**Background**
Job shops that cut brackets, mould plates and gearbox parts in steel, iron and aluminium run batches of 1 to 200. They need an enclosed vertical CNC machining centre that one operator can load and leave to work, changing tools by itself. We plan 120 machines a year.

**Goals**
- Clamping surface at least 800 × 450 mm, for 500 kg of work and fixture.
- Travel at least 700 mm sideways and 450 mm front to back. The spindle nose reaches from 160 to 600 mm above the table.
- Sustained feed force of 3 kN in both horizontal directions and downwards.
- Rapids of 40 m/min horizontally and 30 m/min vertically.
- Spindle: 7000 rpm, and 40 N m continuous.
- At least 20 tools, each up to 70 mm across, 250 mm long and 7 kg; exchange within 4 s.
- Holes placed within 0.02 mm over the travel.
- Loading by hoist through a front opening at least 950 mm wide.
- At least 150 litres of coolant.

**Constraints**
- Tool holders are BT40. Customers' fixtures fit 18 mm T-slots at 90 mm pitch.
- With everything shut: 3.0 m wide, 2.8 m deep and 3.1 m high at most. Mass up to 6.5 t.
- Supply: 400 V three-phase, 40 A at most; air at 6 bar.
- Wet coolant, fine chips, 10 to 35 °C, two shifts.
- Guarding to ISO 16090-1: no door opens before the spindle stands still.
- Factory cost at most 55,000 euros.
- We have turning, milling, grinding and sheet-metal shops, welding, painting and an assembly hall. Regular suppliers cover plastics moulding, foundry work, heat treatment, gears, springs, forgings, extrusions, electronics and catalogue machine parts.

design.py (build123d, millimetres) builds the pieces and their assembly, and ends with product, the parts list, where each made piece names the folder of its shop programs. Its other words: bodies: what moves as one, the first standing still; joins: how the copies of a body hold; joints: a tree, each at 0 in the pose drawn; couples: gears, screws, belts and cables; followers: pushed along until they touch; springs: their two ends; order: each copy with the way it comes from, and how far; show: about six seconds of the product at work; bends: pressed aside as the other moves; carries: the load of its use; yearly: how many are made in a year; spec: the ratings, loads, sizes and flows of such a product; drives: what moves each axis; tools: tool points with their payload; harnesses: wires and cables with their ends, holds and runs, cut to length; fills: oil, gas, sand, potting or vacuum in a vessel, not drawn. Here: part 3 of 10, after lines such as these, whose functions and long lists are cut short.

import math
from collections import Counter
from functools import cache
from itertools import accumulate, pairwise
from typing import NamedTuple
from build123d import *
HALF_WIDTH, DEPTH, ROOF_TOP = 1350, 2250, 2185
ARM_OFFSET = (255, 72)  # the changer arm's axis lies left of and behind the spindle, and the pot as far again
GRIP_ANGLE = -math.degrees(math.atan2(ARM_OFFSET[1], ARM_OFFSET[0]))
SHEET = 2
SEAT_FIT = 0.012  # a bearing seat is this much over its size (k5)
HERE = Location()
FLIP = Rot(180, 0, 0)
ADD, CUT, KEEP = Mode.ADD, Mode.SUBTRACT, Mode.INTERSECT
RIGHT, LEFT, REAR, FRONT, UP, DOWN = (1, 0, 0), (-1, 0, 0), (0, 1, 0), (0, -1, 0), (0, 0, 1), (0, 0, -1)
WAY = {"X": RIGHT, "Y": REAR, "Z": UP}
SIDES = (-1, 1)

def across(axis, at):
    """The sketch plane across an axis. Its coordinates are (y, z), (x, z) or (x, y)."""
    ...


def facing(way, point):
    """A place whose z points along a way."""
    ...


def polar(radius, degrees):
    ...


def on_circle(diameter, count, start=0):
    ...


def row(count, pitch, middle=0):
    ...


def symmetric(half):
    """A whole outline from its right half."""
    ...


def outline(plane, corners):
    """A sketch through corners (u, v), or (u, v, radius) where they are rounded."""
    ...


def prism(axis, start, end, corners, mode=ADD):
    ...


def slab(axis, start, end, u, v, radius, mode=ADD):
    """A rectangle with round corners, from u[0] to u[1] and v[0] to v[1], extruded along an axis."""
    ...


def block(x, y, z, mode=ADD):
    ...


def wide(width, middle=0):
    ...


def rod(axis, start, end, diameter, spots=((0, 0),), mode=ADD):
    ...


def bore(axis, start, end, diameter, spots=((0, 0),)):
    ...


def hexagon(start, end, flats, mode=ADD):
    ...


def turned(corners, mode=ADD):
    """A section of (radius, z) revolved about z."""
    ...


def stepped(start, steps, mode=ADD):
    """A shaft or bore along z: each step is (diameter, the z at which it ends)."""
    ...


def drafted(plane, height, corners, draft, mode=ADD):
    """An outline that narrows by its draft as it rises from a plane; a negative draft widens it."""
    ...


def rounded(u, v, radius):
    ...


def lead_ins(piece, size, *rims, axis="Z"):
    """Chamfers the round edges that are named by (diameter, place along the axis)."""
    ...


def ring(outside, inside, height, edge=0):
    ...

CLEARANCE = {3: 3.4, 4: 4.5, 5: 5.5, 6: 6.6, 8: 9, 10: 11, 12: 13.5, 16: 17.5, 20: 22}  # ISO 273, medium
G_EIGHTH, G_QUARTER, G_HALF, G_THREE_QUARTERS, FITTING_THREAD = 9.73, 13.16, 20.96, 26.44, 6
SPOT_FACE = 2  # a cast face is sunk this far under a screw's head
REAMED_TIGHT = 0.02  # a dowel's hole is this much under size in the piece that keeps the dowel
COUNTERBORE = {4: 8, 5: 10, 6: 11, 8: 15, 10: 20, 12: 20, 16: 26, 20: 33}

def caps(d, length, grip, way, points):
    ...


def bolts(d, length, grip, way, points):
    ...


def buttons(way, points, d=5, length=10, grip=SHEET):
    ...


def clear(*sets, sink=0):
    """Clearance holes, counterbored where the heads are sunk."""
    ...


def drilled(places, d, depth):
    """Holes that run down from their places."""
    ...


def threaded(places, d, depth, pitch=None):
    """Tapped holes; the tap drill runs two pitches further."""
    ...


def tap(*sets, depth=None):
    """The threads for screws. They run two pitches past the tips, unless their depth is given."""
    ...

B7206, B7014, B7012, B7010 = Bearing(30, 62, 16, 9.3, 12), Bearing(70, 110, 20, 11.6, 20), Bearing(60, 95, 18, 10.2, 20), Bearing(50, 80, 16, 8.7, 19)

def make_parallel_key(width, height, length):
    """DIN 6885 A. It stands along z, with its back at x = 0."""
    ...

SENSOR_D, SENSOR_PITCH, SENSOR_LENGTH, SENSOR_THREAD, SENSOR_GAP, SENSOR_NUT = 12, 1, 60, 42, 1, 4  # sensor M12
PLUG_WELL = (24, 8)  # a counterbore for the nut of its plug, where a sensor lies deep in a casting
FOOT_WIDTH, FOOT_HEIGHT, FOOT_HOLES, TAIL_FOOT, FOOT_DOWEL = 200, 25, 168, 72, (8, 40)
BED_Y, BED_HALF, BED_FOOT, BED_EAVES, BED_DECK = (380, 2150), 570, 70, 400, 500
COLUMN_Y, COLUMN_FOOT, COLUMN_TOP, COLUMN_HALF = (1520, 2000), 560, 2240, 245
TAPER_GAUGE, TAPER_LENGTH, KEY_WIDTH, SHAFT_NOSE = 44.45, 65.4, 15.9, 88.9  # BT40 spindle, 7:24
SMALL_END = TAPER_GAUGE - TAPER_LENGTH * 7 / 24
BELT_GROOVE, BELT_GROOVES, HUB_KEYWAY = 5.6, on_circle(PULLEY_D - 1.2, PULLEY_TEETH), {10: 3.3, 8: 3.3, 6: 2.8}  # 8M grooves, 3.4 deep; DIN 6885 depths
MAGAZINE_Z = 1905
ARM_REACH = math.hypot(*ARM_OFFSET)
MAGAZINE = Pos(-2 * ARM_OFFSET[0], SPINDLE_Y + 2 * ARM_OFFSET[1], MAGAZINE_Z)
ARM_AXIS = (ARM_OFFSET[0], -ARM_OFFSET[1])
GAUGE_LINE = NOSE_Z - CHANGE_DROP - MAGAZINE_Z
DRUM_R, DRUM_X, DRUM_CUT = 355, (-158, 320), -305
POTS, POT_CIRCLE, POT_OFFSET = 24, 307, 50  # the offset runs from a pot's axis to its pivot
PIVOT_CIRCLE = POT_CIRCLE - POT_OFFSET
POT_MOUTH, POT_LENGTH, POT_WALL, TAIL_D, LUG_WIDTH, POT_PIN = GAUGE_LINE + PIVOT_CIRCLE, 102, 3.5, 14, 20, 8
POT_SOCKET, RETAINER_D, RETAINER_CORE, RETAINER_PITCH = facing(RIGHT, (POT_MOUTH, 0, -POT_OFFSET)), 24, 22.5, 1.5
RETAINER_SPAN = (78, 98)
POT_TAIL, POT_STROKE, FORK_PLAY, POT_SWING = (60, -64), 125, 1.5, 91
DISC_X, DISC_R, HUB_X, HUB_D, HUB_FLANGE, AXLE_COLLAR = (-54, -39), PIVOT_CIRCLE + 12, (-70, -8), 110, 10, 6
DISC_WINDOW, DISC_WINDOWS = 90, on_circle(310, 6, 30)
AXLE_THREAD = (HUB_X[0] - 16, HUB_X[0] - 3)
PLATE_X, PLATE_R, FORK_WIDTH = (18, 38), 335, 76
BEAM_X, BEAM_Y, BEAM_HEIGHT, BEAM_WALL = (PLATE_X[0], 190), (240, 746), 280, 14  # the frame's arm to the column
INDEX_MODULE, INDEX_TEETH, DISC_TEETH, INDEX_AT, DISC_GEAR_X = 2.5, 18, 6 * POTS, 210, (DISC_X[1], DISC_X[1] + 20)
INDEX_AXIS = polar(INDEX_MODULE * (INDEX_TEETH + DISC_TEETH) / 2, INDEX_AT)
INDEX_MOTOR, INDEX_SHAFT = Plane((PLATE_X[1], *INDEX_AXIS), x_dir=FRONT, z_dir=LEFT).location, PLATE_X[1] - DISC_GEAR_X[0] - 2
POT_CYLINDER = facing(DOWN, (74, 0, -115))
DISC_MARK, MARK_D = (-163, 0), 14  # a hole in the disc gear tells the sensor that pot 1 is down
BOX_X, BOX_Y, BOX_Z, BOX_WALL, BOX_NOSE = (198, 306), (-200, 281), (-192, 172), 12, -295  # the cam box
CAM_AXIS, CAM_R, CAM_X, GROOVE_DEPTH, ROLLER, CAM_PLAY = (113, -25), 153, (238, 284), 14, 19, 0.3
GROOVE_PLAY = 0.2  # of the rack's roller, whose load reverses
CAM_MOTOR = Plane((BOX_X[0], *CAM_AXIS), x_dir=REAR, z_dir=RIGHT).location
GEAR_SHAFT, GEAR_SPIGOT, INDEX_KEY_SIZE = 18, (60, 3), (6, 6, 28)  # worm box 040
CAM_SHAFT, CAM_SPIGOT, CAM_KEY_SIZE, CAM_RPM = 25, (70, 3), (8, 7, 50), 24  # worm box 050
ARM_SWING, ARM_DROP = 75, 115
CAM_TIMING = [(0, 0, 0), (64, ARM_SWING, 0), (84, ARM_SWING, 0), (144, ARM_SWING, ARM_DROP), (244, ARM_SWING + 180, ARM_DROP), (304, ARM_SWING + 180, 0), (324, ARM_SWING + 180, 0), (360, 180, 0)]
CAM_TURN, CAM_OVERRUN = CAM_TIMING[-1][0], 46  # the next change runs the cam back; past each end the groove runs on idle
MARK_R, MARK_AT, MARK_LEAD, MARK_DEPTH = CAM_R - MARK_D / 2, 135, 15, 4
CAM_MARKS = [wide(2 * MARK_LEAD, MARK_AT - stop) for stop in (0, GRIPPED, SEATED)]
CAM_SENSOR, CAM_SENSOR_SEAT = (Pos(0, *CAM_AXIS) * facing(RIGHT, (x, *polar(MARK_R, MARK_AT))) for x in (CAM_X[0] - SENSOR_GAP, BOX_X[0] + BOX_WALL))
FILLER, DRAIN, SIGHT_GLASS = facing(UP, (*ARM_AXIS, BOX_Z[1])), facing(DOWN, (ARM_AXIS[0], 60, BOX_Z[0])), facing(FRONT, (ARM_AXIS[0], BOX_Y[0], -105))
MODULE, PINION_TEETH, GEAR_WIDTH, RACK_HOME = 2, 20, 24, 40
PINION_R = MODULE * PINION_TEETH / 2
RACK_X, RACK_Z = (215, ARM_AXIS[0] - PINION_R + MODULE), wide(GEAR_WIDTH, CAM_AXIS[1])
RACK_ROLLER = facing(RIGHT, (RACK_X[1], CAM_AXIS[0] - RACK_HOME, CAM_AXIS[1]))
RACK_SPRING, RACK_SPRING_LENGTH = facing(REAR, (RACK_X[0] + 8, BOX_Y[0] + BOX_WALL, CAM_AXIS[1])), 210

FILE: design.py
# A flag stands out of the rack's back. The arm counts as parked only while the cam is at a notch and one of two sensors sees this flag: the first if the cam must start forward, the second if back.
# On the tools, or with a dead supply, both are off.
RACK_MARK, RACK_FLAG, FLAG_RISE = -50, (10, 12), 3.5
FLAG_GROOVE, FLAG_ROOM = RACK_X[0] - FLAG_RISE - SENSOR_GAP, 16
RACK_SENSORS = [facing(RIGHT, (FLAG_GROOVE, RACK_MARK - PINION_R * turn, CAM_AXIS[1])) for turn in (0, math.pi)]
LEVER_PIVOT, LEVER_SHORT, LEVER_LONG, LEVER_X = (245, 70), 132, 320, (286, 298)
LEVER_TILT = math.degrees(math.asin(ARM_DROP / 2 / LEVER_LONG))
LEVER = Pos(0, *LEVER_PIVOT) * Rot(-LEVER_TILT, 0, 0)
LEVER_ROLLERS = [LEVER * facing(LEFT, (LEVER_X[0], -arm, 0)) for arm in (LEVER_SHORT, LEVER_LONG)]
ARM_SHAFT, SPLINE, SPLINE_ROOT, ARM_THICK = 40, (21, 25, 5), 20, 16  # ISO 14, 6 x 21 x 25
GROOVE_DROP, GROOVE_ROOT, TOOL_FLANGE = 16.6, 53, 63  # BT40 holder
SLOT_KEY, POT_KEY = 15.8, 7.5  # the width of a key for its drive slots of 16.1, and how far the pot's stands out
ARM_PARK = -math.degrees(math.atan2(ARM_OFFSET[1], ARM_OFFSET[0])) - ARM_SWING
ARM_LINE = Pos(*ARM_AXIS, 0)
ARM_Z, COLLAR_Z = GAUGE_LINE - GROOVE_DROP, LEVER_PIVOT[1] + ARM_DROP / 2
ARM = ARM_LINE * Pos(0, 0, ARM_Z) * Rot(0, 0, ARM_PARK)
ARM_HUB, COLLAR_HEIGHT, LIFT_COLLAR_D = 38, 34, 60
ARM_ENDS = [HERE, Rot(0, 0, 180)]

# The changer is set down on two jack screws and brought on to the spindle's axis by these and by grinding its shim; then it is dowelled to the column.
CHANGER_SHIM, CHANGER_PAD = 2, -COLUMN_HALF - MAGAZINE.position.X
CHANGER_FOOT, FOOT_Y, FOOT_Z = CHANGER_PAD - CHANGER_SHIM, (500, BEAM_Y[1]), wide(BEAM_HEIGHT + 100)
CHANGER_SCREWS = caps(16, 50, 25, LEFT, [(CHANGER_PAD - 25, y, z) for y in row(3, 90, sum(FOOT_Y) / 2) for z in wide(BEAM_HEIGHT + 50)])
CHANGER_DOWEL, CHANGER_DOWELS = FOOT_DOWEL, [facing(LEFT, (CHANGER_PAD - CHANGER_SCREWS.grip - SPOT_FACE, sum(FOOT_Y) / 2 + side * 45, side * (BEAM_HEIGHT + 50) / 2)) for side in SIDES]
JACK_GAP, JACK_LEDGE = 8, (30, 25)
JACK_SEAT = MAGAZINE_Z + FOOT_Z[0] - JACK_GAP
JACK_SCREWS = caps(10, 45, 45 - JACK_GAP - JACK_LEDGE[1], DOWN, [(CHANGER_PAD - JACK_LEDGE[0] / 2, y, FOOT_Z[0] - 45) for y in wide(200, sum(FOOT_Y) / 2)])
BOX_POSTS = [(-110, 130), (55, 135), (-70, -158), (235, -158)]
BOX_DOWEL, BOX_DOWEL_RISE = (5, 20), 6
BOX_DOWELS = [facing(RIGHT, (BOX_X[0], y + 13, z)) for y, z in BOX_POSTS[::3]]
BONDED_SEAL, GASKET, LID_DOWEL = (16, 10.2, 1.5), 0.5, BOX_DOWEL
BOX_FACE = BOX_X[1] - GASKET
CAM_BOX_SCREWS = caps(10, 30, BOX_WALL + BONDED_SEAL[2], RIGHT, [(BOX_X[0] + BOX_WALL + BONDED_SEAL[2], *p) for p in BOX_POSTS])
RIM_Y, RIM_Z = ((start + BOX_WALL / 2, end - BOX_WALL / 2) for start, end in (BOX_Y, BOX_Z))
LID_SCREWS = caps(5, 16, 4 + GASKET, RIGHT, [(BOX_X[1] + 4, y, z) for ys, zs in ((row(5, 105, sum(BOX_Y) / 2), RIM_Z), (RIM_Y, row(3, 115, sum(BOX_Z) / 2))) for y in ys for z in zs])
LID_DOWELS = [facing(RIGHT, (DRUM_X[1] - SHEET, y, z)) for y, z in zip(RIM_Y, wide(115, sum(BOX_Z) / 2))]
GEAR_MOTOR_SCREWS = caps(6, 20, 10, UP, [(*p, 10) for p in on_circle(75, 4, 45)])  # worm box 040
CAM_MOTOR_SCREWS = caps(8, 30, 18, UP, [(*p, 18) for p in on_circle(85, 4, 45)])  # worm box 050
CYLINDER_SCREWS = caps(8, 30, 15, UP, [(x, y, 15) for x in wide(46.5) for y in wide(46.5)])  # ISO cylinder front 50
KEEPER_SCREWS = caps(6, 20, 6, LEFT, [(DISC_X[0] - 6, *p) for p in on_circle(460, 8, 7.5)])
DISC_GEAR_SCREWS = caps(8, 35, HUB_FLANGE + DISC_X[1] - DISC_X[0], LEFT, [(DISC_X[0] - HUB_FLANGE, *p) for p in on_circle(150, 6)])
SPRING_GUIDE_SCREWS = bolts(6, 100, 0, DOWN, [(0, 0, -BOX_WALL)]).at(RACK_SPRING)
# The collar's cap sits on two flats of the arm's shaft. As soon as the arm leaves either end of its stroke, one of the cap's two ears runs in a slot on the lid,
# which holds the tools on the axes of spindle and pot, whatever play the cam, rack and splines have.
CAP_SEAT, CAP_TALL, TANG, TANG_WIDTH, TANG_PLAY, CAP_RECESS = COLLAR_Z + ROLLER / 2, 21, 8, 14, 0.01, 8
EAR_REACH, EAR_WIDTH, EAR_HEIGHT, EAR_PLAY, EAR_TURN = 42, 10, 7, 0.04, 90 - ARM_SWING
GUIDE_X, GUIDE_Y = (ARM_AXIS[0] - 15, BOX_X[1]), (ARM_AXIS[1] - 55, ARM_AXIS[1] - 34)
GUIDE_Z, GUIDE_FLOOR, GUIDE_FLARE = (CAP_SEAT + CAP_TALL - ARM_DROP + 1, CAP_SEAT + CAP_TALL - EAR_HEIGHT - 1), ARM_AXIS[1] - EAR_REACH - 2, (1, 3)
GUIDE_SCREWS = caps(6, 20, 5, RIGHT, [(BOX_X[1] + 5, sum(GUIDE_Y) / 2, z) for z in wide(76, sum(GUIDE_Z) / 2)])
COLLAR_SCREWS = caps(8, 16, CAP_TALL - CAP_RECESS - TANG, UP, [(0, 0, CAP_SEAT + CAP_TALL - CAP_RECESS)])
ARM_CAP_SCREWS = caps(10, 30, 12, DOWN, [(0, 0, -ARM_HUB - 12)])
DRUM_FACE_SCREWS = buttons(RIGHT, [(DRUM_X[1], y, z) for y in (-160, 200) for z in (-100, 140)], length=8)
# The drum's face is screwed to tabs in the shell and comes out downward, past the head; behind it the cam box's lid comes off
DRUM_TABS, DRUM_TAB_SCREWS = [Rot(a, 0, 0) for a in (-135, -45, 45, 110)], buttons(RIGHT, [(DRUM_X[1], 0, DRUM_R - 10)], length=8)
DRUM_RIM_SCREWS = buttons(UP, [(sum(PLATE_X) / 2, 0, DRUM_R)], 6, 12, 3).at(*[Rot(a, 0, 0) for a in (-50, 30)])


FRAME_FOOT, FORK_GUIDE = -325, rounded(wide(FORK_WIDTH), (-PLATE_R - 10, -138), 10)


@cache
def magazine_frame_casting():
    wall, shelf, foot = BEAM_WALL, POT_CYLINDER.position.Z, CHANGER_PAD - CHANGER_SCREWS.grip - SPOT_FACE
    with BuildPart() as frame:
        rod("X", *PLATE_X, 2 * PLATE_R)  # the pots' tails run on its left face
        with Locations(*DRUM_RIM_SCREWS.places):
            block(wide(20), wide(24), (-30, -SHEET - 0.25))
        rod("X", HUB_X[1] + AXLE_COLLAR, PLATE_X[0], HUB_D)
        rod("X", HUB_X[1] + AXLE_COLLAR, PLATE_X[0], 30, [DISC_MARK])
        slab("Y", *BEAM_Y, BEAM_X, wide(BEAM_HEIGHT), 12)
        slab("Y", *FOOT_Y, (BEAM_X[0], CHANGER_FOOT - 10), wide(BEAM_HEIGHT), 12)
        slab("X", foot, CHANGER_FOOT, FOOT_Y, FOOT_Z, 12)
        slab("Y", BEAM_Y[0], BEAM_Y[1], (PLATE_X[1], BEAM_X[1] - wall), wide(BEAM_HEIGHT - 2 * wall), 12, CUT)
        slab("Y", FOOT_Y[0] + wall, BEAM_Y[1], (PLATE_X[1], foot), wide(BEAM_HEIGHT - 2 * wall), 12, CUT)
        rod("X", PLATE_X[1], BOX_X[0], 40, BOX_POSTS)
        block((PLATE_X[1], 110), wide(72), (shelf - CYLINDER_SCREWS.grip, shelf))
        block(PLATE_X, wide(2 * PLATE_R), (-PLATE_R, FRAME_FOOT), CUT)  # clear of the arm
        bore("X", *PLATE_X, 120, [polar(215, a) for a in (95, 160, 295)])
        bore("X", HUB_X[1], PLATE_X[1], B7010.bore)
    return frame.part


def make_magazine_frame():
    with BuildPart() as frame:
        add(magazine_frame_casting())
        prism("X", *PLATE_X, FORK_GUIDE, CUT)
        drilled([POT_CYLINDER * FLIP], 40, CYLINDER_SCREWS.grip)
        bore("X", *PLATE_X, 25, [INDEX_AXIS])
        drilled([INDEX_MOTOR * FLIP], *GEAR_SPIGOT)
        bore("X", HUB_X[1], PLATE_X[1], SENSOR_D, [DISC_MARK])
        drilled([facing(RIGHT, (PLATE_X[1], *DISC_MARK))], *PLUG_WELL)
        clear(CHANGER_SCREWS, sink=SPOT_FACE)
        drilled(CHANGER_DOWELS, *CHANGER_DOWEL)
        drilled(BOX_DOWELS, BOX_DOWEL[0] - REAMED_TIGHT, BOX_DOWEL[1] - BOX_DOWEL_RISE + 2)
        clear(CYLINDER_SCREWS.at(POT_CYLINDER))
        clear(GEAR_MOTOR_SCREWS.at(INDEX_MOTOR), sink=10)
        tap(CAM_BOX_SCREWS, DRUM_RIM_SCREWS._replace(grip=SHEET))
        tap(THICK_CLAMP_SCREWS.within(MAGAZINE), depth=BEAM_WALL)
    return frame.part


def make_changer_shim():
    with BuildPart() as shim:
        slab("X", CHANGER_FOOT, CHANGER_PAD, FOOT_Y, FOOT_Z, 12)
        clear(CHANGER_SCREWS)
        drilled(CHANGER_DOWELS, CLEARANCE[12], CHANGER_DOWEL[1])
    return shim.part


AXLE_SEATS = ((B7010.bore + SEAT_FIT, HUB_X[0] + 1, HUB_X[1]), (B7010.bore + 0.04, HUB_X[1] + AXLE_COLLAR, PLATE_X[1]))


def make_disc_axle():  # along x; pressed into the frame
    with BuildPart() as axle:
        rod("X", AXLE_THREAD[0], PLATE_X[1], B7010.bore - 2.5)
        rod("X", *AXLE_THREAD, B7010.bore)
        for d, start, end in AXLE_SEATS:
            rod("X", start, end, d)
        rod("X", HUB_X[1], HUB_X[1] + AXLE_COLLAR, 59)
        ends = axle.edges().filter_by(GeomType.CIRCLE).sort_by(Axis.X)
        chamfer([ends[0], ends[-1]], 1)
    return axle.part


def make_disc_hub():
    spigot = HUB_D - 0.1
    with BuildPart() as hub:
        rod("X", *HUB_X, spigot)
        rod("X", DISC_X[0] - HUB_FLANGE, DISC_X[0], 168)
        bore("X", *HUB_X, 72)
        bore("X", HUB_X[0], HUB_X[0] + B7010.width, B7010.outside)
        bore("X", HUB_X[1] - B7010.width, HUB_X[1], B7010.outside)
        lead_ins(hub, 1, (spigot, HUB_X[1]), *[(B7010.outside, x) for x in HUB_X], axis="X")
        clear(DISC_GEAR_SCREWS)
    return hub.part


PIN_BED = rounded(wide(47), wide(POT_PIN + 0.1, -PIVOT_CIRCLE), 3.1)


def at_stations(x, corners):
    """The same pocket at every pot."""
    pocket = outline(Plane.XY, corners)
    with BuildSketch(across("X", x[0])) as pockets:
        with PolarLocations(0, POTS):
            add(pocket)
    extrude(pockets.sketch, x[1] - x[0], dir=RIGHT, mode=CUT)


def lug_slots(x, depth):
    at_stations(x, rounded(wide(LUG_WIDTH + 0.6), (-DISC_R - 5, depth - PIVOT_CIRCLE), 4))


def make_pot_disc():
    with BuildPart() as disc:
        rod("X", *DISC_X, 2 * DISC_R)
        bore("X", *DISC_X, HUB_D)
        bore("X", *DISC_X, DISC_WINDOW, DISC_WINDOWS)
        lug_slots(DISC_X, 15)
        at_stations((DISC_X[0], DISC_X[0] + POT_PIN + 0.1), PIN_BED)
        clear(DISC_GEAR_SCREWS)
        tap(KEEPER_SCREWS, depth=DISC_X[1] - DISC_X[0])
    return disc.part


def make_pin_keeper():
    x = (DISC_X[0] - KEEPER_SCREWS.grip, DISC_X[0])
    with BuildPart() as keeper:
        rod("X", *x, 2 * DISC_R)
        bore("X", *x, 410)
        lug_slots(x, 28)
        clear(KEEPER_SCREWS)
    return keeper.part


BACKLASH = 0.08  # each tooth is thinned by this much


def spur_gear(axis, start, end, module, teeth, first_tooth=0):
    """Involute teeth, 20 degrees."""
    pitch = module * teeth / 2
    base, root, tip = pitch * math.cos(math.radians(20)), pitch - 1.25 * module, pitch + module

    def half_tooth(radius):
        involute = [math.tan(a) - a for a in (math.radians(20), math.acos(base / max(radius, base)))]
        return math.degrees((math.pi * module / 4 - BACKLASH / 2) / pitch + involute[0] - involute[1])

    foot = max(base, root - 0.5)
    with BuildSketch(mode=Mode.PRIVATE) as tooth:
        with BuildLine():
            left, right = [Spline(*[polar(r, side * half_tooth(r)) for r in row(5, (tip - foot) / 4, (tip + foot) / 2)]) for side in SIDES]
            ThreePointArc(left @ 1, (tip, 0), right @ 1)
            Polyline(left @ 0, *[polar(root - 1, side * half_tooth(foot)) for side in SIDES], right @ 0)
        make_face()
    with BuildSketch(across(axis, start)) as wheel:
        Circle(root)
        with PolarLocations(0, teeth, first_tooth):
            add(tooth.sketch)
    extrude(wheel.sketch, end - start, dir=WAY[axis])


GEAR_WINDOW, GEAR_WINDOWS, INDEX_PINION_X = 60, on_circle(250, 6, 30), (PLATE_X[1] - INDEX_SHAFT, DISC_GEAR_X[1] + 2)


def make_disc_gear():
    with BuildPart() as gear:
        spur_gear("X", *DISC_GEAR_X, INDEX_MODULE, DISC_TEETH, INDEX_AT + 180 / DISC_TEETH)
        bore("X", *DISC_GEAR_X, HUB_D)
        bore("X", *DISC_GEAR_X, GEAR_WINDOW, GEAR_WINDOWS)
        bore("X", *DISC_GEAR_X, MARK_D, [DISC_MARK])
        tap(DISC_GEAR_SCREWS, depth=DISC_GEAR_X[1] - DISC_GEAR_X[0])
    return gear.part


def make_index_pinion():
    x = (INDEX_PINION_X[0], 0)
    with BuildPart() as pinion:
        spur_gear("X", *INDEX_PINION_X, INDEX_MODULE, INDEX_TEETH, INDEX_AT)
        rod("X", *x, 36)
        bore("X", *x, GEAR_SHAFT - 0.02)
        block(x, (0, GEAR_SHAFT / 2 + HUB_KEYWAY[INDEX_KEY_SIZE[0]]), wide(INDEX_KEY_SIZE[0]), CUT)
    return pinion.part


def pot_socket():
    (mouth, floor), core = RETAINER_SPAN, RETAINER_CORE / 2
    with BuildPart(mode=Mode.PRIVATE) as socket:  # BT40 taper, the retainer's seat, and room for the pull stud
        turned([(0, 0), (TAPER_GAUGE / 2, 0), (SMALL_END / 2, TAPER_LENGTH), (RETAINER_D / 2 + 0.2, mouth - 1), (core + 0.2, mouth), (core, floor), (8.3, floor), (8, POT_LENGTH), (0, POT_LENGTH)])
    return socket.part


@cache
def make_tool_pot():
    """Its origin is the pivot, and the tool points to -x. The mould parts in the plane of the swing."""
    def skin(z):
        return (TAPER_GAUGE - z * 7 / 24) / 2 + POT_WALL

    parting, neck, (tail_x, tail_z) = across("Y", 0), RETAINER_D / 2 + POT_WALL, POT_TAIL
    ribs = [p for z in (17, 32) for p in ((skin(z - 1.4), z - 1.4), (skin(z) + 5, z - 1), (skin(z) + 5, z + 1), (skin(z + 1.4), z + 1.4))]
    with BuildPart(mode=Mode.PRIVATE) as cup:
        turned([(0, 0), (31, 0), (31, 3), (skin(POT_WALL), POT_WALL), *ribs, (skin(TAPER_LENGTH), TAPER_LENGTH), (neck, RETAINER_SPAN[0]), (neck, POT_LENGTH - 1, 3), (0, POT_LENGTH)])
        drafted(Plane(Rot(0, 0, GRIP_ANGLE) * FLIP), POT_KEY, rounded((25, 29), wide(SLOT_KEY), 1), 2)  # the key for a drive slot of the holder
    with BuildPart() as pot:
        drafted(parting, LUG_WIDTH / 2, [(-18, -42), (9, -42), (8, 8, 7), (-4.2, 8), (-4.2, 23), (-8.2, 23), (-18, -5, 8)], 1)  # the lug; its heel bears on the disc
        drafted(parting.offset(POT_WALL / 2), LUG_WIDTH / 2, [(-14.5, -44), (5.5, -44), (4.7, -5, 0.6), (2.2, -7.7, 4), (-7.7, -7.7, 7), (-6.7, 19, 0.5), (-14.5, -5, 4)], -1, CUT)
        drafted(parting, 12, [(22, tail_z + 1.5), (22, tail_z - 2), (tail_x, tail_z - 2), (tail_x, tail_z + 1.5)], 1)  # the tail, with a rib under it
        drafted(parting, 1.5, [(-50, tail_z - 5), (-50, tail_z - 14), (tail_x, tail_z - 6), (tail_x, tail_z)], 1)
        with Locations(parting * Pos(*POT_TAIL)):
            Cone(TAIL_D / 2, TAIL_D / 2 - 0.5, 34, align=(Align.CENTER, Align.CENTER, Align.MIN))
            with Locations((0, 0, POT_WALL / 2)):
                Cone(3.2, 3.7, 34, align=(Align.CENTER, Align.CENTER, Align.MIN), mode=CUT)
        mirror(about=Plane.XZ)
        add(POT_SOCKET * cup.part)
        add(POT_SOCKET * pot_socket(), mode=CUT)
        bore("Y", *wide(LUG_WIDTH), POT_PIN - 0.08)
    return pot.part


@cache
def make_pot_retainer():
    length = RETAINER_SPAN[1] - RETAINER_SPAN[0]
    with BuildPart() as retainer:
        add(ring(RETAINER_D, 15.4, length, 0.5))
        with Locations((0, 0, length - 7)), PolarLocations(8.4, 4):  # sprung balls, behind the pull stud's head
            Sphere(2.5)
        block(wide(RETAINER_D + 2), wide(3), (0, 2.5), CUT)  # for the driver
    return retainer.part


FORK_TOP, FORK_X, FORK_PRONG = POT_CYLINDER.position.Z - 37 - POT_STROKE, (3, 7, 24, 48, 58, 90), 5  # x: prongs, lip, lead-ins, slot, and the post's two faces
FORK_SLOT = (POT_TAIL[1] - PIVOT_CIRCLE - TAIL_D / 2 - FORK_PLAY, POT_TAIL[1] - PIVOT_CIRCLE + TAIL_D / 2 + 0.2)
FORK_NOTCH = rounded((-10, 44), wide(49), 6)  # the pot swings through here


def make_pot_fork():
    (prongs, lip, lead, throat, post, back), (floor, roof) = FORK_X, FORK_SLOT
    with BuildPart() as fork:
        prism("Y", *wide(FORK_WIDTH - 0.2), [(prongs, floor - FORK_PRONG), (back, floor - FORK_PRONG), (back, FORK_TOP), (post, FORK_TOP), (post, roof + 8), (lip, roof + 8),
                                             (lip, roof), (throat, roof), (throat, floor), (prongs, floor)])
        for side in SIDES:  # lead-ins for the tails
            prism("X", prongs, lead, [(side * 4, roof), (side * FORK_WIDTH / 2, roof), (side * FORK_WIDTH / 2, roof + 3)], CUT)
        prism("Z", floor - FORK_PRONG, floor, FORK_NOTCH, CUT)
        threaded([Pos(POT_CYLINDER.position.X, 0, FORK_TOP)], 16, 36, 1.5)
    return fork.part


def make_pot_cylinder():  # ISO 15552, 50 x 125
    length = 106 + POT_STROKE
    with BuildPart() as case:
        slab("Z", -length, 0, wide(60), wide(60), 12)
        for z in (-length, -30):
            slab("Z", z, z + 30, wide(65), wide(65), 6)
        rod("Z", 0, 12, 39.9)
        stepped(-65 - POT_STROKE, [(50, -40), (20.1, 12)], CUT)
        tap(CYLINDER_SCREWS)
    return case.part


def make_pot_piston():
    with BuildPart() as piston:
        stepped(-65, [(49.9, -40), (20, 37 + POT_STROKE), (16, 69 + POT_STROKE)])
    return piston.part


def make_index_motor_case():
    """A worm box 040 on an output flange, with its servo."""
    with BuildPart() as case:
        stepped(-42, [(70, -14), (100, 0), (GEAR_SPIGOT[0] - 0.03, GEAR_SPIGOT[1] - 0.5)])
        slab("Z", -114, -42, (-50, 72), wide(100), 14)
        rod("Y", 50, 70, 90, [(40, -78)])
        slab("Y", 70, 230, wide(60, 40), wide(60, -78), 6)
        rod("X", -8, 10, 20, [(190, -78)])  # socket
        bore("Z", -100, GEAR_SPIGOT[1], GEAR_SHAFT + 0.1)
        tap(GEAR_MOTOR_SCREWS)
    return case.part


def make_cam_motor_case():
    """A worm box 050 on an output flange, with its brake motor."""
    with BuildPart() as case:
        stepped(-34, [(80, -20), (110, 0), (CAM_SPIGOT[0] - 0.03, CAM_SPIGOT[1] - 0.5)])
        slab("Z", -122, -34, (-60, 84), wide(120), 16)
        rod("Y", 60, 80, 105, [(50, -78)])
        rod("Y", 80, 285, 124, [(50, -78)])
        slab("X", 80, 135, (195, 255), wide(104, -78), 6)  # terminal box
        bore("Z", -100, CAM_SPIGOT[1], CAM_SHAFT + 0.1)
        tap(CAM_MOTOR_SCREWS)
    return case.part


def make_gear_motor_shaft(d, length, key, size):
    with BuildPart() as shaft:
        rod("Z", -99.9, length, d)
        add(key * make_parallel_key(*size), mode=CUT)
    return shaft.part


def arm_motion(angle):
    """The arm's turn and drop at a cam angle; each move is harmonic."""
    for (a0, *start), (a1, *end) in zip(CAM_TIMING, CAM_TIMING[1:]):
        if angle <= a1:
            share = (1 - math.cos(math.pi * max(angle - a0, 0) / (a1 - a0))) / 2
            return [p + (q - p) * share for p, q in zip(start, end)]
    return CAM_TIMING[-1][1:]


def rack_roller_at(angle):
    return Vector(-RACK_HOME - PINION_R * math.radians(arm_motion(angle)[0]), 0)

def lever_roller_at(angle):
    tilt = math.degrees(math.asin((ARM_DROP / 2 - arm_motion(angle)[1]) / LEVER_LONG))
    return Vector(LEVER_PIVOT) - Vector(CAM_AXIS) + Vector(polar(LEVER_SHORT, 180 - tilt))


def cam_flank(roller_at, offset, angles):
    """Points at an offset outward from the path of a roller's middle."""
    def track(angle):
        return roller_at(angle).rotate(Axis.Z, -angle)

    ways = [(track(a + 0.01) - track(a - 0.01)).normalized() for a in angles]
    return [track(a) + Vector(-w.Y, w.X) * offset for a, w in zip(angles, ways)]


def lift_profile(offset, mode):
    with BuildSketch(across("X", CAM_X[1])) as profile:
        with BuildLine():
            Spline(*cam_flank(lever_roller_at, offset, range(0, 360, 3)), periodic=True)
        make_face()
    extrude(profile.sketch, GROOVE_DEPTH, dir=LEFT, mode=mode)


def turn_groove():
    """A spiral of more than one turn: it ends on a larger radius than it starts on, by half a turn of the arm."""
    angles = range(-CAM_OVERRUN, CAM_TURN + CAM_OVERRUN + 1, 2)
    with BuildSketch(across("X", CAM_X[0])) as groove:
        with BuildLine():
            inner, outer = [Spline(*cam_flank(rack_roller_at, offset, angles)) for offset in (-ROLLER / 2, ROLLER / 2 + GROOVE_PLAY)]
            TangentArc(inner @ 1, outer @ 1, tangent=inner % 1)
            TangentArc(inner @ 0, outer @ 0, tangent=-(inner % 0))
        make_face()
    extrude(groove.sketch, GROOVE_DEPTH, dir=RIGHT, mode=CUT)


def cam_mark(start, end):
    with BuildSketch(across("X", CAM_X[0])) as notch:
        Polygon((0, 0), polar(2 * CAM_R, start), polar(2 * CAM_R, end), align=None)
        Circle(CAM_R - MARK_D, mode=CUT)
        fillet(notch.vertices().sort_by_distance((0, 0, 0))[:2], 5.2)
    extrude(notch.sketch, MARK_DEPTH, dir=RIGHT, mode=CUT)


PULLER, CAM_PULLERS, DISC_PULLERS = 8, [polar(43, a) for a in (60, -45, -135)], [polar(100, -135), polar(136, -20), polar(141, 96)]  # threads for pulling the cams off


def cam_bore(pullers):
    bore("X", *CAM_X, PULLER, pullers)
    bore("X", CAM_X[0], BOX_X[1], CAM_SHAFT - 0.02)
    block((CAM_X[0], BOX_X[1]), (0, CAM_SHAFT / 2 + HUB_KEYWAY[CAM_KEY_SIZE[0]]), wide(CAM_KEY_SIZE[0]), CUT)


def make_cam_disc():  # hardened; its groove moves the rack, and the wall of its pocket drives the lever back
    with BuildPart() as disc:
        rod("X", *CAM_X, 2 * CAM_R)
        turn_groove()
        lift_profile(ROLLER / 2 + CAM_PLAY, CUT)
        for span in CAM_MARKS:
            cam_mark(*span)
        cam_bore(DISC_PULLERS)
    return disc.part


def make_lift_cam():  # hardened; it carries the arm and both tools
    with BuildPart() as cam:
        lift_profile(-ROLLER / 2, ADD)
        cam_bore(CAM_PULLERS)
    return cam.part


def make_cam_spacer():
    return ring(38, CAM_SHAFT + 0.1, BOX_X[1] - CAM_X[1] - 0.2, 0.5)


@cache
def make_cam_roller():
    with BuildPart() as roller:
        stepped(-11, [(8, 0), (13, 2), (ROLLER, 13)])
    return roller.part


RACK_GAPS = [ARM_AXIS[1] + k * math.pi * MODULE for k in range(-2, 18)]


def make_arm_rack():
    flank = math.tan(math.radians(20))
    root, half = RACK_X[1] - 2.25 * MODULE, math.pi * MODULE / 4 + BACKLASH / 2
    with BuildPart() as rack:
        block(RACK_X, (ARM_AXIS[1] - 20, RACK_ROLLER.position.Y + 12), wide(GEAR_WIDTH - 0.1, CAM_AXIS[1]))
        for y in RACK_GAPS:
            prism("Z", *RACK_Z, [(root, y - half + 1.25 * MODULE * flank), (RACK_X[1], y - half - MODULE * flank), (RACK_X[1], y + half + MODULE * flank), (root, y + half - 1.25 * MODULE * flank)], CUT)
        bore("X", *RACK_X, 8, [(RACK_ROLLER.position.Y, CAM_AXIS[1])])
        block((RACK_X[0] - FLAG_RISE, RACK_X[0]), wide(RACK_FLAG[0], RACK_MARK), wide(RACK_FLAG[1], CAM_AXIS[1]))
        bore("Y", RACK_SPRING.position.Y, RACK_SPRING.position.Y + RACK_SPRING_LENGTH, 12.5, [(RACK_SPRING.position.X, CAM_AXIS[1])])
    return rack.part


class Spring(NamedTuple):
    outside: float
    wire: float
    coils: int
    free: float
    fitted: float


def make_spring(size):
    return ring(size.outside, size.outside - 2 * size.wire, size.fitted)


RACK_COIL = Spring(12, 1.1, 32, 235, RACK_SPRING_LENGTH)


def make_rack_spring():  # it takes up the roller's play
    return make_spring(RACK_COIL)


def splines(start, end, play, mode):
    with BuildSketch(across("Z", start)) as section:
        with PolarLocations(0, 3, angular_range=180):
            Rectangle(2 * SPLINE[1], SPLINE[2] - play)
        Circle((SPLINE[1] - play) / 2, mode=KEEP)
        if mode == CUT:
            Circle(SPLINE[0] / 2)
        else:  # the shaft's roots are flat
            RegularPolygon(SPLINE_ROOT / 2, 6, major_radius=False)
    extrude(section.sketch, end - start, dir=UP, mode=mode)


PINION_JOURNAL, WEB_UNDER = 34, RACK_Z[0] - 38


def make_arm_pinion():  # the arm's shaft slides in its splines
    with BuildPart() as pinion:
        spur_gear("Z", *RACK_Z, MODULE, PINION_TEETH)
        stepped(WEB_UNDER - 6, [(PINION_JOURNAL - 0.05, WEB_UNDER - 1.7), (32.3, WEB_UNDER - 0.1), (PINION_JOURNAL - 0.05, RACK_Z[0])])
        splines(WEB_UNDER - 6, RACK_Z[1], 0, CUT)
    return pinion.part


def make_pinion_circlip():
    with BuildPart() as clip:
        add(ring(41, 32.3, 1.5))
        block((0, 25), wide(4), (0, 1.5), CUT)
    return clip.part


SPLINE_SPAN, SPLINE_PLAY = (WEB_UNDER - 9, COLLAR_Z - COLLAR_HEIGHT / 2), 0.06
ARM_SHAFT_SEATS = ((35, ARM_Z - ARM_HUB, ARM_Z + ARM_THICK / 2), (ARM_SHAFT - 0.04, ARM_Z + ARM_THICK / 2, SPLINE_SPAN[0] - 12))


def arm_shaft_blank():
    (hub, foot, shoulder), (rod_d, _, waist) = ARM_SHAFT_SEATS
    top = CAP_SEAT + TANG - 0.5
    with BuildPart() as shaft:
        stepped(foot, [(hub, shoulder), (rod_d, waist), (SPLINE_ROOT - 0.2, SPLINE_SPAN[0]), (SPLINE[1] - SPLINE_PLAY, SPLINE_SPAN[1]), (17.97, top)])  # the cutter runs out in the waist
        lead_ins(shaft, 1, (hub, foot), (rod_d, waist), (17.97, top))
    return shaft.part


def make_arm_shaft():
    with BuildPart() as shaft:
        add(arm_shaft_blank())
        bore("Z", *SPLINE_SPAN, ARM_SHAFT)
        splines(*SPLINE_SPAN, SPLINE_PLAY, ADD)
        for side in SIDES:
            block(wide(ARM_SHAFT), (side * (TANG_WIDTH - TANG_PLAY) / 2, side * ARM_SHAFT), (CAP_SEAT - 1, CAP_SEAT + TANG), CUT)
        tap(COLLAR_SCREWS, ARM_CAP_SCREWS.at(Pos(0, 0, ARM_Z)))
    return shaft.part


def make_lift_collar():  # the lever's roller runs between its flange and the cap
    with BuildPart() as collar:
        stepped(-COLLAR_HEIGHT / 2, [(LIFT_COLLAR_D, -ROLLER / 2 - CAM_PLAY), (32, ROLLER / 2)])
        bore("Z", *wide(COLLAR_HEIGHT), 18)
        lead_ins(collar, 0.5, (18, -COLLAR_HEIGHT / 2), (60, -COLLAR_HEIGHT / 2))
    return collar.part


def make_collar_cap():
    with BuildPart() as cap:
        rod("Z", 0, CAP_TALL, LIFT_COLLAR_D)
        with BuildSketch(across("Z", CAP_TALL - EAR_HEIGHT)) as ears:
            Circle(LIFT_COLLAR_D / 2)
            Rectangle(2 * EAR_REACH, EAR_WIDTH - EAR_PLAY)
            fillet(ears.vertices().sort_by_distance((0, 0, 0))[:4], 4.2)
        extrude(amount=EAR_HEIGHT)
        with BuildSketch():
            RectangleRounded(22, TANG_WIDTH, 3.2, rotation=-EAR_TURN)
        extrude(amount=TANG, mode=CUT)
        stepped(0, [(CLEARANCE[COLLAR_SCREWS.d], CAP_TALL - CAP_RECESS), (COUNTERBORE[COLLAR_SCREWS.d], CAP_TALL)], CUT)
    return cap.part


GUIDE_SLOT = [(ARM_AXIS[0] + x, z) for x, z in symmetric([(EAR_WIDTH / 2 + GUIDE_FLARE[0], GUIDE_Z[0]), (EAR_WIDTH / 2, GUIDE_Z[0] + GUIDE_FLARE[1]),
                                                          (EAR_WIDTH / 2, GUIDE_Z[1] - GUIDE_FLARE[1]), (EAR_WIDTH / 2 + GUIDE_FLARE[0], GUIDE_Z[1])])]


def make_arm_guide():
    with BuildPart() as guide:
        block(GUIDE_X, GUIDE_Y, GUIDE_Z)
        prism("Y", GUIDE_FLOOR, GUIDE_Y[1], GUIDE_SLOT, CUT)
        tap(GUIDE_SCREWS)
    return guide.part


PLAIN_BUSH, ROD_SEAL = (28, CAM_SHAFT + 0.06, 10), (52, ARM_SHAFT - 0.04, 8)  # outside, inside, length
LEVER_SEAT = 20


def make_lift_lever():
    with BuildPart() as lever:
        prism("X", *LEVER_X, [(22, -22, 20), (22, 22, 20), (-LEVER_SHORT, 26), (-LEVER_LONG - 14, 14, 12), (-LEVER_LONG - 14, -14, 12), (-LEVER_SHORT, -26)])
        bore("X", *LEVER_X, PLAIN_BUSH[0])
        bore("X", *LEVER_X, 8, [(-LEVER_SHORT, 0), (-LEVER_LONG, 0)])
    return lever.part


LID_X = (BOX_X[1], DRUM_X[1] - SHEET)


def make_lever_pin():  # pressed into the lid
    with BuildPart() as pin:
        stepped(LEVER_X[0], [(CAM_SHAFT, LEVER_X[1] + 0.1), (34, LID_X[0]), (LEVER_SEAT + 0.04, LID_X[1] - 1)])
        lead_ins(pin, 1, (CAM_SHAFT, LEVER_X[0]), (LEVER_SEAT + 0.04, LID_X[1] - 1))
    return pin.part


BUSH_D, BUSH_LENGTH, BUSH_PRESS = 48, 105, 0.04  # the bore is as much over size as the outside; the press closes it by 0.03


def make_arm_bush():
    return ring(BUSH_D + BUSH_PRESS, ARM_SHAFT + BUSH_PRESS, BUSH_LENGTH, 0.8)


BOX_FLOOR, RACK_GUIDE = BOX_X[0] + BOX_WALL, (BOX_Y[0] + 30, CAM_AXIS[0] - 45)
BOX_ROOM = [(start + BOX_WALL, end - BOX_WALL) for start, end in (BOX_Y, BOX_Z)]


@cache
def cam_box_casting():
    with BuildPart() as box:
        slab("X", BOX_X[0], BOX_FACE, BOX_Y, BOX_Z, 22)
        rod("Z", BOX_NOSE, BOX_Z[0], 84, [ARM_AXIS])
        slab("X", BOX_FLOOR, BOX_X[1], *BOX_ROOM, 10, CUT)
        block((BOX_FLOOR, RACK_X[0] + 14), RACK_GUIDE, wide(GEAR_WIDTH + 14, CAM_AXIS[1]))
        rod("X", BOX_FLOOR, BOX_X[0] + CAM_MOTOR_SCREWS.grip + SPOT_FACE, 24, [tuple(place.position)[1:] for place in CAM_MOTOR_SCREWS.at(CAM_MOTOR).places])
        block((BOX_FLOOR, CAM_X[1]), wide(56, ARM_AXIS[1]), (WEB_UNDER, RACK_Z[0]))  # the pinion's bearing
        bore("Z", BOX_NOSE, BOX_Z[0] + BOX_WALL, BUSH_D, [ARM_AXIS])
        bore("Z", WEB_UNDER, RACK_Z[0], PINION_JOURNAL, [ARM_AXIS])
    return box.part


def make_cam_box():
    with BuildPart() as box:
        add(cam_box_casting())
        block((RACK_X[0] - 0.05, RACK_X[1]), RACK_GUIDE, RACK_Z, CUT)
        block((FLAG_GROOVE, RACK_X[1]), RACK_GUIDE, wide(FLAG_ROOM, CAM_AXIS[1]), CUT)
        bore("Z", BOX_NOSE, BOX_NOSE + ROD_SEAL[2], ROD_SEAL[0], [ARM_AXIS])
        drilled([FILLER, DRAIN, SIGHT_GLASS], G_HALF, BOX_WALL)  # G1/2 ports; the key reaches the collar's screw through the filler
        drilled([CAM_SENSOR_SEAT], SENSOR_D, BOX_WALL)
        drilled(RACK_SENSORS, SENSOR_D, FLAG_GROOVE - BOX_X[0])
        drilled([CAM_MOTOR * FLIP], *CAM_SPIGOT)
        drilled(LID_DOWELS, LID_DOWEL[0] - REAMED_TIGHT, LID_DOWEL[1] + 4)
        drilled([place * FLIP for place in BOX_DOWELS], BOX_DOWEL[0], BOX_DOWEL_RISE + 1)
        bore("X", BOX_X[0], BOX_FLOOR, CAM_SHAFT + 1, [CAM_AXIS])
        clear(CAM_BOX_SCREWS)
        clear(CAM_MOTOR_SCREWS.at(CAM_MOTOR), sink=SPOT_FACE)
        tap(LID_SCREWS)
        tap(SPRING_GUIDE_SCREWS, depth=BOX_WALL)
    return box.part


@cache
def make_sight_glass():
    with BuildPart() as glass:
        rod("Z", -10, 0, G_HALF)
        hexagon(0, 8, 27)
        bore("Z", 6, 8, 18)
    return glass.part


@cache
def make_oil_plug():
    with BuildPart() as plug:
        stepped(-BOX_WALL, [(G_HALF, 0), (26, 4)])
        hexagon(-4, 4, 10, CUT)
    return plug.part


def make_lid_gasket():
    with BuildPart() as gasket:
        slab("X", BOX_FACE, BOX_X[1], BOX_Y, BOX_Z, 22)
        slab("X", BOX_FACE, BOX_X[1], *BOX_ROOM, 10, CUT)
        clear(LID_SCREWS)
        drilled(LID_DOWELS, CLEARANCE[LID_DOWEL[0]], LID_DOWEL[1])
    return gasket.part


@cache
def make_bonded_seal():
    return ring(*BONDED_SEAL)


def make_cam_box_lid():
    with BuildPart() as lid:
        slab("X", *LID_X, BOX_Y, BOX_Z, 22)
        bore("X", LID_X[0], LID_X[0] + PLAIN_BUSH[2], PLAIN_BUSH[0], [CAM_AXIS])
        bore("X", *LID_X, LEVER_SEAT, [LEVER_PIVOT])
        clear(LID_SCREWS, sink=10)
        clear(GUIDE_SCREWS, sink=10)
        drilled(LID_DOWELS, *LID_DOWEL)
        tap(DRUM_FACE_SCREWS, depth=LID_X[1] - LID_X[0])
    return lid.part


LATCH_D, LATCH_LENGTH, LATCH_SPRING, LATCH_ASIDE, LATCH_FLAT, LATCH_NOTCH = 10, 50, 30, 14, 1.8, (18, 28)
LATCH = facing(RIGHT, (ARM_REACH - 23 - LATCH_LENGTH, LATCH_ASIDE, 0))  # it closes the claw past the holder's middle
LATCH_SCREWS = caps(4, 6, 0, DOWN, [(LATCH.position.X + LATCH_NOTCH[0] + 2, LATCH_ASIDE, -ARM_THICK / 2)])
# The cam box's nose holds two lock pins down. Once the arm has dropped by their stroke, their bodies stand behind the latches' rods and lock the tools in.
LOCK_BODY, LOCK_STEM, LOCK_STROKE, LOCK_PLAY, ROD_D, ROD_SEAT = (12, 12), 5, LATCH_D - 1, 1, 6, 10
ROD_FIT = ROD_D - 0.03
LOCK_ROOF = LATCH_D / 2
LOCK_PIN = Pos(35.5, LATCH_ASIDE, LOCK_ROOF - LOCK_STROKE - LOCK_BODY[1])
LOCK_SEAT = Pos(LOCK_PIN.position.X, LATCH_ASIDE, -ARM_HUB)
LATCH_STROKE = LOCK_PLAY + (LOCK_BODY[0] - LOCK_STEM) / 2
CLAW_KEY, CLAW_KEY_Y = Pos(ARM_REACH, 0, 2), (-44, -23.5)  # in the holder's drive slot, under the spindle's key
CLAW_KEY_SCREWS = caps(4, 12, 6, DOWN, [(0, -38.5, -6)])


CLAW_R, ARM_HUB_D, LOCKING_RING = TOOL_FLANGE / 2 + 0.3, 96, (60, 35, 20)


def make_changer_arm():
    half, flange, root = ARM_THICK / 2, CLAW_R, GROOVE_ROOT / 2 + 0.1
    blade = [(0, -ARM_HUB_D / 2 - 1), (ARM_REACH - 75, -24, 60), (ARM_REACH - 30, -47, 25), (ARM_REACH + 45, -47, 36), (ARM_REACH + 45, 0),
             (ARM_REACH - flange, 0, 3), (ARM_REACH - flange - 3, 24, 3)]  # the inner jaw falls back from the arc on which the flange comes in
    ridge = (flange - root) * math.tan(math.radians(30))
    with BuildPart(mode=Mode.PRIVATE) as holder:  # the flange with its 60 degree groove
        turned([(0, -half), (flange, -half), (flange, -2 - ridge), (root, -2), (root, 2), (flange, 2 + ridge), (flange, half), (0, half)])
    with BuildPart() as arm:
        prism("Z", -half, half, blade + [(-p[0], -p[1], *p[2:]) for p in blade])
        rod("Z", -ARM_HUB, -half, ARM_HUB_D)
        stepped(-ARM_HUB, [(LOCKING_RING[0], LOCKING_RING[2] - ARM_HUB), (LOCKING_RING[1], half)], CUT)  # locking hub 35
        for end in ARM_ENDS:
            add(end * Pos(ARM_REACH, 0, 0) * holder.part, mode=CUT)
            with Locations(end * LATCH * Pos(0, 0, -LATCH_SPRING)):
                Cylinder(LATCH_D / 2, LATCH_SPRING + LATCH_LENGTH, align=(Align.CENTER, Align.CENTER, Align.MIN), mode=CUT)
            drilled([end * LATCH], ROD_D + 0.2, LATCH.position.X - LOCK_PIN.position.X)
            drilled([end * LOCK_SEAT * FLIP], LOCK_BODY[0], ARM_HUB + LOCK_ROOF)
            drilled([end * LOCK_SEAT * FLIP], LOCK_STEM, ARM_HUB + half)
            with Locations(end * CLAW_KEY):
                block(wide(SLOT_KEY), (-2 * flange, 0), (0, half), CUT)
        clear(CLAW_KEY_SCREWS.at(CLAW_KEY).at(*ARM_ENDS), sink=half)
        tap(LATCH_SCREWS.at(*ARM_ENDS), depth=half - 2)
    return arm.part


@cache
def make_arm_latch():
    radius = LATCH_D / 2 - 0.03
    with BuildPart() as latch:
        turned([(0, 0), (radius, 0), (radius, LATCH_LENGTH - 5), (2, LATCH_LENGTH), (0, LATCH_LENGTH)])
        block(wide(LATCH_D), (-LATCH_D, -LATCH_FLAT), LATCH_NOTCH, CUT)  # for the stop screw
        bore("Z", 0, ROD_SEAT, ROD_FIT)
    return latch.part


@cache
def make_latch_rod():  # pressed into the latch
    with BuildPart() as bar:
        rod("Z", LOCK_PIN.position.X + LOCK_BODY[0] / 2 + LOCK_PLAY - LATCH.position.X, ROD_SEAT, ROD_D)
        chamfer(bar.edges().filter_by(GeomType.CIRCLE), 0.3)
    return bar.part


@cache
def make_lock_pin():
    body, stem, top = LOCK_BODY[0] - 0.1, LOCK_STEM - 0.1, BOX_NOSE - ARM_Z - LOCK_PIN.position.Z
    with BuildPart() as pin:
        stepped(0, [(body, LOCK_BODY[1]), (stem, top)])
        lead_ins(pin, 0.8, (body, 0), (body, LOCK_BODY[1]), (stem, top))
    return pin.part


@cache
def make_claw_key():  # its nose is tapered, since it comes in on an arc
    back, nose = CLAW_KEY_Y
    with BuildPart() as key:
        prism("Z", 0, ARM_THICK / 2 - CLAW_KEY.position.Z, symmetric([(SLOT_KEY / 2, back), (SLOT_KEY / 2, nose - 7), (SLOT_KEY / 2 - 1.2, nose)]))
        tap(CLAW_KEY_SCREWS)
    return key.part


LATCH_COIL, LOCK_COIL = Spring(9, 1, 10, 38, LATCH_SPRING), Spring(11, 1, 8, 38, ARM_HUB + LOCK_PIN.position.Z)


@cache
def make_lock_spring():
    return make_spring(LOCK_COIL)


@cache
def make_latch_spring():
    return make_spring(LATCH_COIL)


def make_arm_cap():  # the lock springs stand on it
    with BuildPart() as cap:
        turned([(0, -ARM_HUB), (ARM_HUB_D / 2 - 2, -ARM_HUB), (ARM_HUB_D / 2 - 2, -ARM_HUB - 8), (ARM_HUB_D / 2 - 10, -ARM_HUB - ARM_CAP_SCREWS.grip), (0, -ARM_HUB - ARM_CAP_SCREWS.grip)])
        clear(ARM_CAP_SCREWS)
    return cap.part


DRUM_MOUTH, DRUM_FLAT = math.degrees(math.acos(-DRUM_CUT / DRUM_R)), 325  # half the angle of the opening below; the flat is clear of the head's slide
DRUM_NOTCHES = [((DRUM_X[0], BEAM_X[1] + 3), 24), ((CHANGER_PAD - 8, LID_X[1]), 24)]  # along x, and half the angle: for the frame's arm and the head's slide
SERVICE_X, SERVICE_HALF, SERVICE_LAP = (56, 290), 27, (18, 3)  # the opening on top, for the filler, the motors' plugs and the sensors; the hatch laps it by mm and degrees
DRUM_HATCH_SCREWS = buttons(UP, [(x, 0, DRUM_R + SHEET) for x in (SERVICE_X[0] - 10, SERVICE_X[1] + 10)], length=8).at(*[Rot(a, 0, 0) for a in wide(48)])


def drum_gap(x, middle, half, mode=CUT):
    prism("X", *x, [(0, 0), *[polar(2 * DRUM_R, a) for a in wide(2 * half, middle)]], mode)


def make_drum_shell():
    with BuildPart() as shell:
        rod("X", DRUM_X[0], LID_X[1], 2 * DRUM_R)
        bore("X", *DRUM_X, 2 * (DRUM_R - SHEET))
        drum_gap(DRUM_X, -90, DRUM_MOUTH)
        for x, half in DRUM_NOTCHES:
            drum_gap(x, 0, half)
        drum_gap(SERVICE_X, 90, SERVICE_HALF)
        clear(DRUM_RIM_SCREWS)
        tap(DRUM_HATCH_SCREWS)
    return shell.part


DRUM_TAB = (3, 30, 16)  # thick, wide, deep


@cache
def make_drum_tab():
    x = (LID_X[1] - DRUM_TAB[0], LID_X[1])
    with BuildPart() as tab:
        slab("X", *x, wide(DRUM_TAB[1]), (DRUM_R - SHEET - DRUM_TAB[2], DRUM_R + 10), 4)
        rod("X", *x, 2 * (DRUM_R - SHEET), mode=KEEP)
        tap(DRUM_TAB_SCREWS)
    return tab.part


def make_drum_hatch():
    x = (SERVICE_X[0] - SERVICE_LAP[0], SERVICE_X[1] + SERVICE_LAP[0])
    with BuildPart() as hatch:
        rod("X", *x, 2 * (DRUM_R + SHEET))
        bore("X", *x, 2 * DRUM_R)
        drum_gap(x, 90, SERVICE_HALF + SERVICE_LAP[1], KEEP)
        clear(DRUM_HATCH_SCREWS._replace(grip=SHEET + 1))
    return hatch.part


def make_drum_face():
    with BuildPart() as face:
        rod("X", LID_X[1], DRUM_X[1], 2 * DRUM_R)
        block(DRUM_X, (-DRUM_R - 1, DRUM_FLAT), (DRUM_CUT, DRUM_R + 1), KEEP)
        clear(DRUM_FACE_SCREWS, DRUM_TAB_SCREWS.at(*DRUM_TABS))
    return face.part


# ---------------------------------------------------------------- base frame, plinth, trays and tank
PLINTH_Z, PLINTH_END, PLINTH_RAKE = (20, 370), 1650, 85
POST, POST_R = 70, 60  # what a corner post takes of front and side, and its inside radius
PANEL_END, JAMB, OPENING = HALF_WIDTH - POST, 660, 640
SILL, WALL_TOP, WALL_END, RETURN = 772, ROOF_TOP - SHEET, 1665, 30
BACK_WALL = COLUMN_Y[0] - SHEET  # the front face of the rear wall
TOE_WIDTH, TOE_TOP, TOE_DEPTH, TOE_R = 800, 103, 95, 25
TUBE, TUBE_WALL, TUBE_R = 40, 3, 4
TUBE_Z = PLINTH_Z[1] - TUBE / 2
SIDE_BAR_X, ARM_PLATE = HALF_WIDTH - SHEET - TUBE / 2, 15
ARM_TUBE, ARM_TUBE_WALL, ARM_TUBE_R, TUBE_CAP = 80, 5, 10, 4  # a front arm carries 2 kN of the enclosure, at 45 N/mm2
ARM_ROOT = BED_HALF + ARM_PLATE
ARM_LENGTH, LOW_ARM_Z, CABINET_ARM_Y = SIDE_BAR_X - TUBE / 2 - TUBE_CAP - ARM_ROOT, PLINTH_Z[1] - ARM_TUBE / 2, (1750, 2070)
FRAME_ARM_SPOTS = ((460, LOW_ARM_Z + TUBE), (1596, LOW_ARM_Z))  # over the tray, and behind it
FRAME_ARMS = [facing((side, 0, 0), (side * ARM_ROOT, y, z)) * Rot(0, 0, 180 * (side < 0)) for side in SIDES for y, z in FRAME_ARM_SPOTS]
CABINET_ARMS = [facing(RIGHT, (ARM_ROOT, y, LOW_ARM_Z)) for y in CABINET_ARM_Y]
ARM_PLATES = FRAME_ARMS + CABINET_ARMS
CABINET_ARM_LENGTH = 670
TUBE_CAPS = [place * Pos(0, 0, length) for arms, length in ((FRAME_ARMS, ARM_LENGTH), (CABINET_ARMS, CABINET_ARM_LENGTH)) for place in arms]
SIDE_BARS = [Pos(side * SIDE_BAR_X, 0, TUBE_Z) for side in SIDES]
FRONT_BAR = Pos(0, SHEET + TUBE / 2, TUBE_Z)
GUSSETS = [Pos(side * PANEL_END, POST, TUBE_Z - TUBE / 2) * Rot(0, 0, turn) for side, turn in ((-1, -90), (1, 0))]
TRAY_Y, GUTTER_Z, TRAY_FALL, UPSTAND = (340, BACK_WALL), 255, 60, 36  # a ramp in each tray falls to the front
RAMP_SLOPE = TRAY_FALL / (TRAY_Y[1] - TRAY_Y[0])
TRAY_PATH = [(BED_HALF, GUTTER_Z + TRAY_FALL + UPSTAND), (BED_HALF, GUTTER_Z), (720, GUTTER_Z), (1300, TUBE_Z - TUBE / 2 - SHEET), (HALF_WIDTH - 4, TUBE_Z - TUBE / 2 - SHEET)]
# The trays are flushed forward into a slotted pan that rides on the trough's rims and draws out to the left. The trough drains into the tank through a spigot in a lip seal.
# With one screw undone and its hoses and plugs pulled, the drained tank rolls out to the rear, which also frees the left levelling screws.
TROUGH_HALF, TROUGH_Y, TROUGH_TOP, PAN_FLOOR, PAN_GRIP = HALF_WIDTH - 12, (105, 365), 246, 190, 24
PAN_X, PAN_Y = (PAN_GRIP - HALF_WIDTH, TROUGH_HALF), (TROUGH_Y[0] - 11, TROUGH_Y[1] + 11)
PAN_LENGTH = (PAN_X[1] - PAN_X[0]) / 2
PANS = [Pos(x, 0, 0) for x in row(2, PAN_LENGTH, sum(PAN_X) / 2)]
TANK_X, TANK_Y, TANK_TOP, TANK_RIM = (-1290, -640), (TROUGH_Y[1] + 20, BED_Y[1]), 235, 183  # the rim is lower than the trough's ends; 200 litres stand at 151
TANK_END, SPIGOT_D, SPIGOT_WALL, SPIGOT_LENGTH, SPIGOT_HOLE = 6, 60, 2, 45, 70
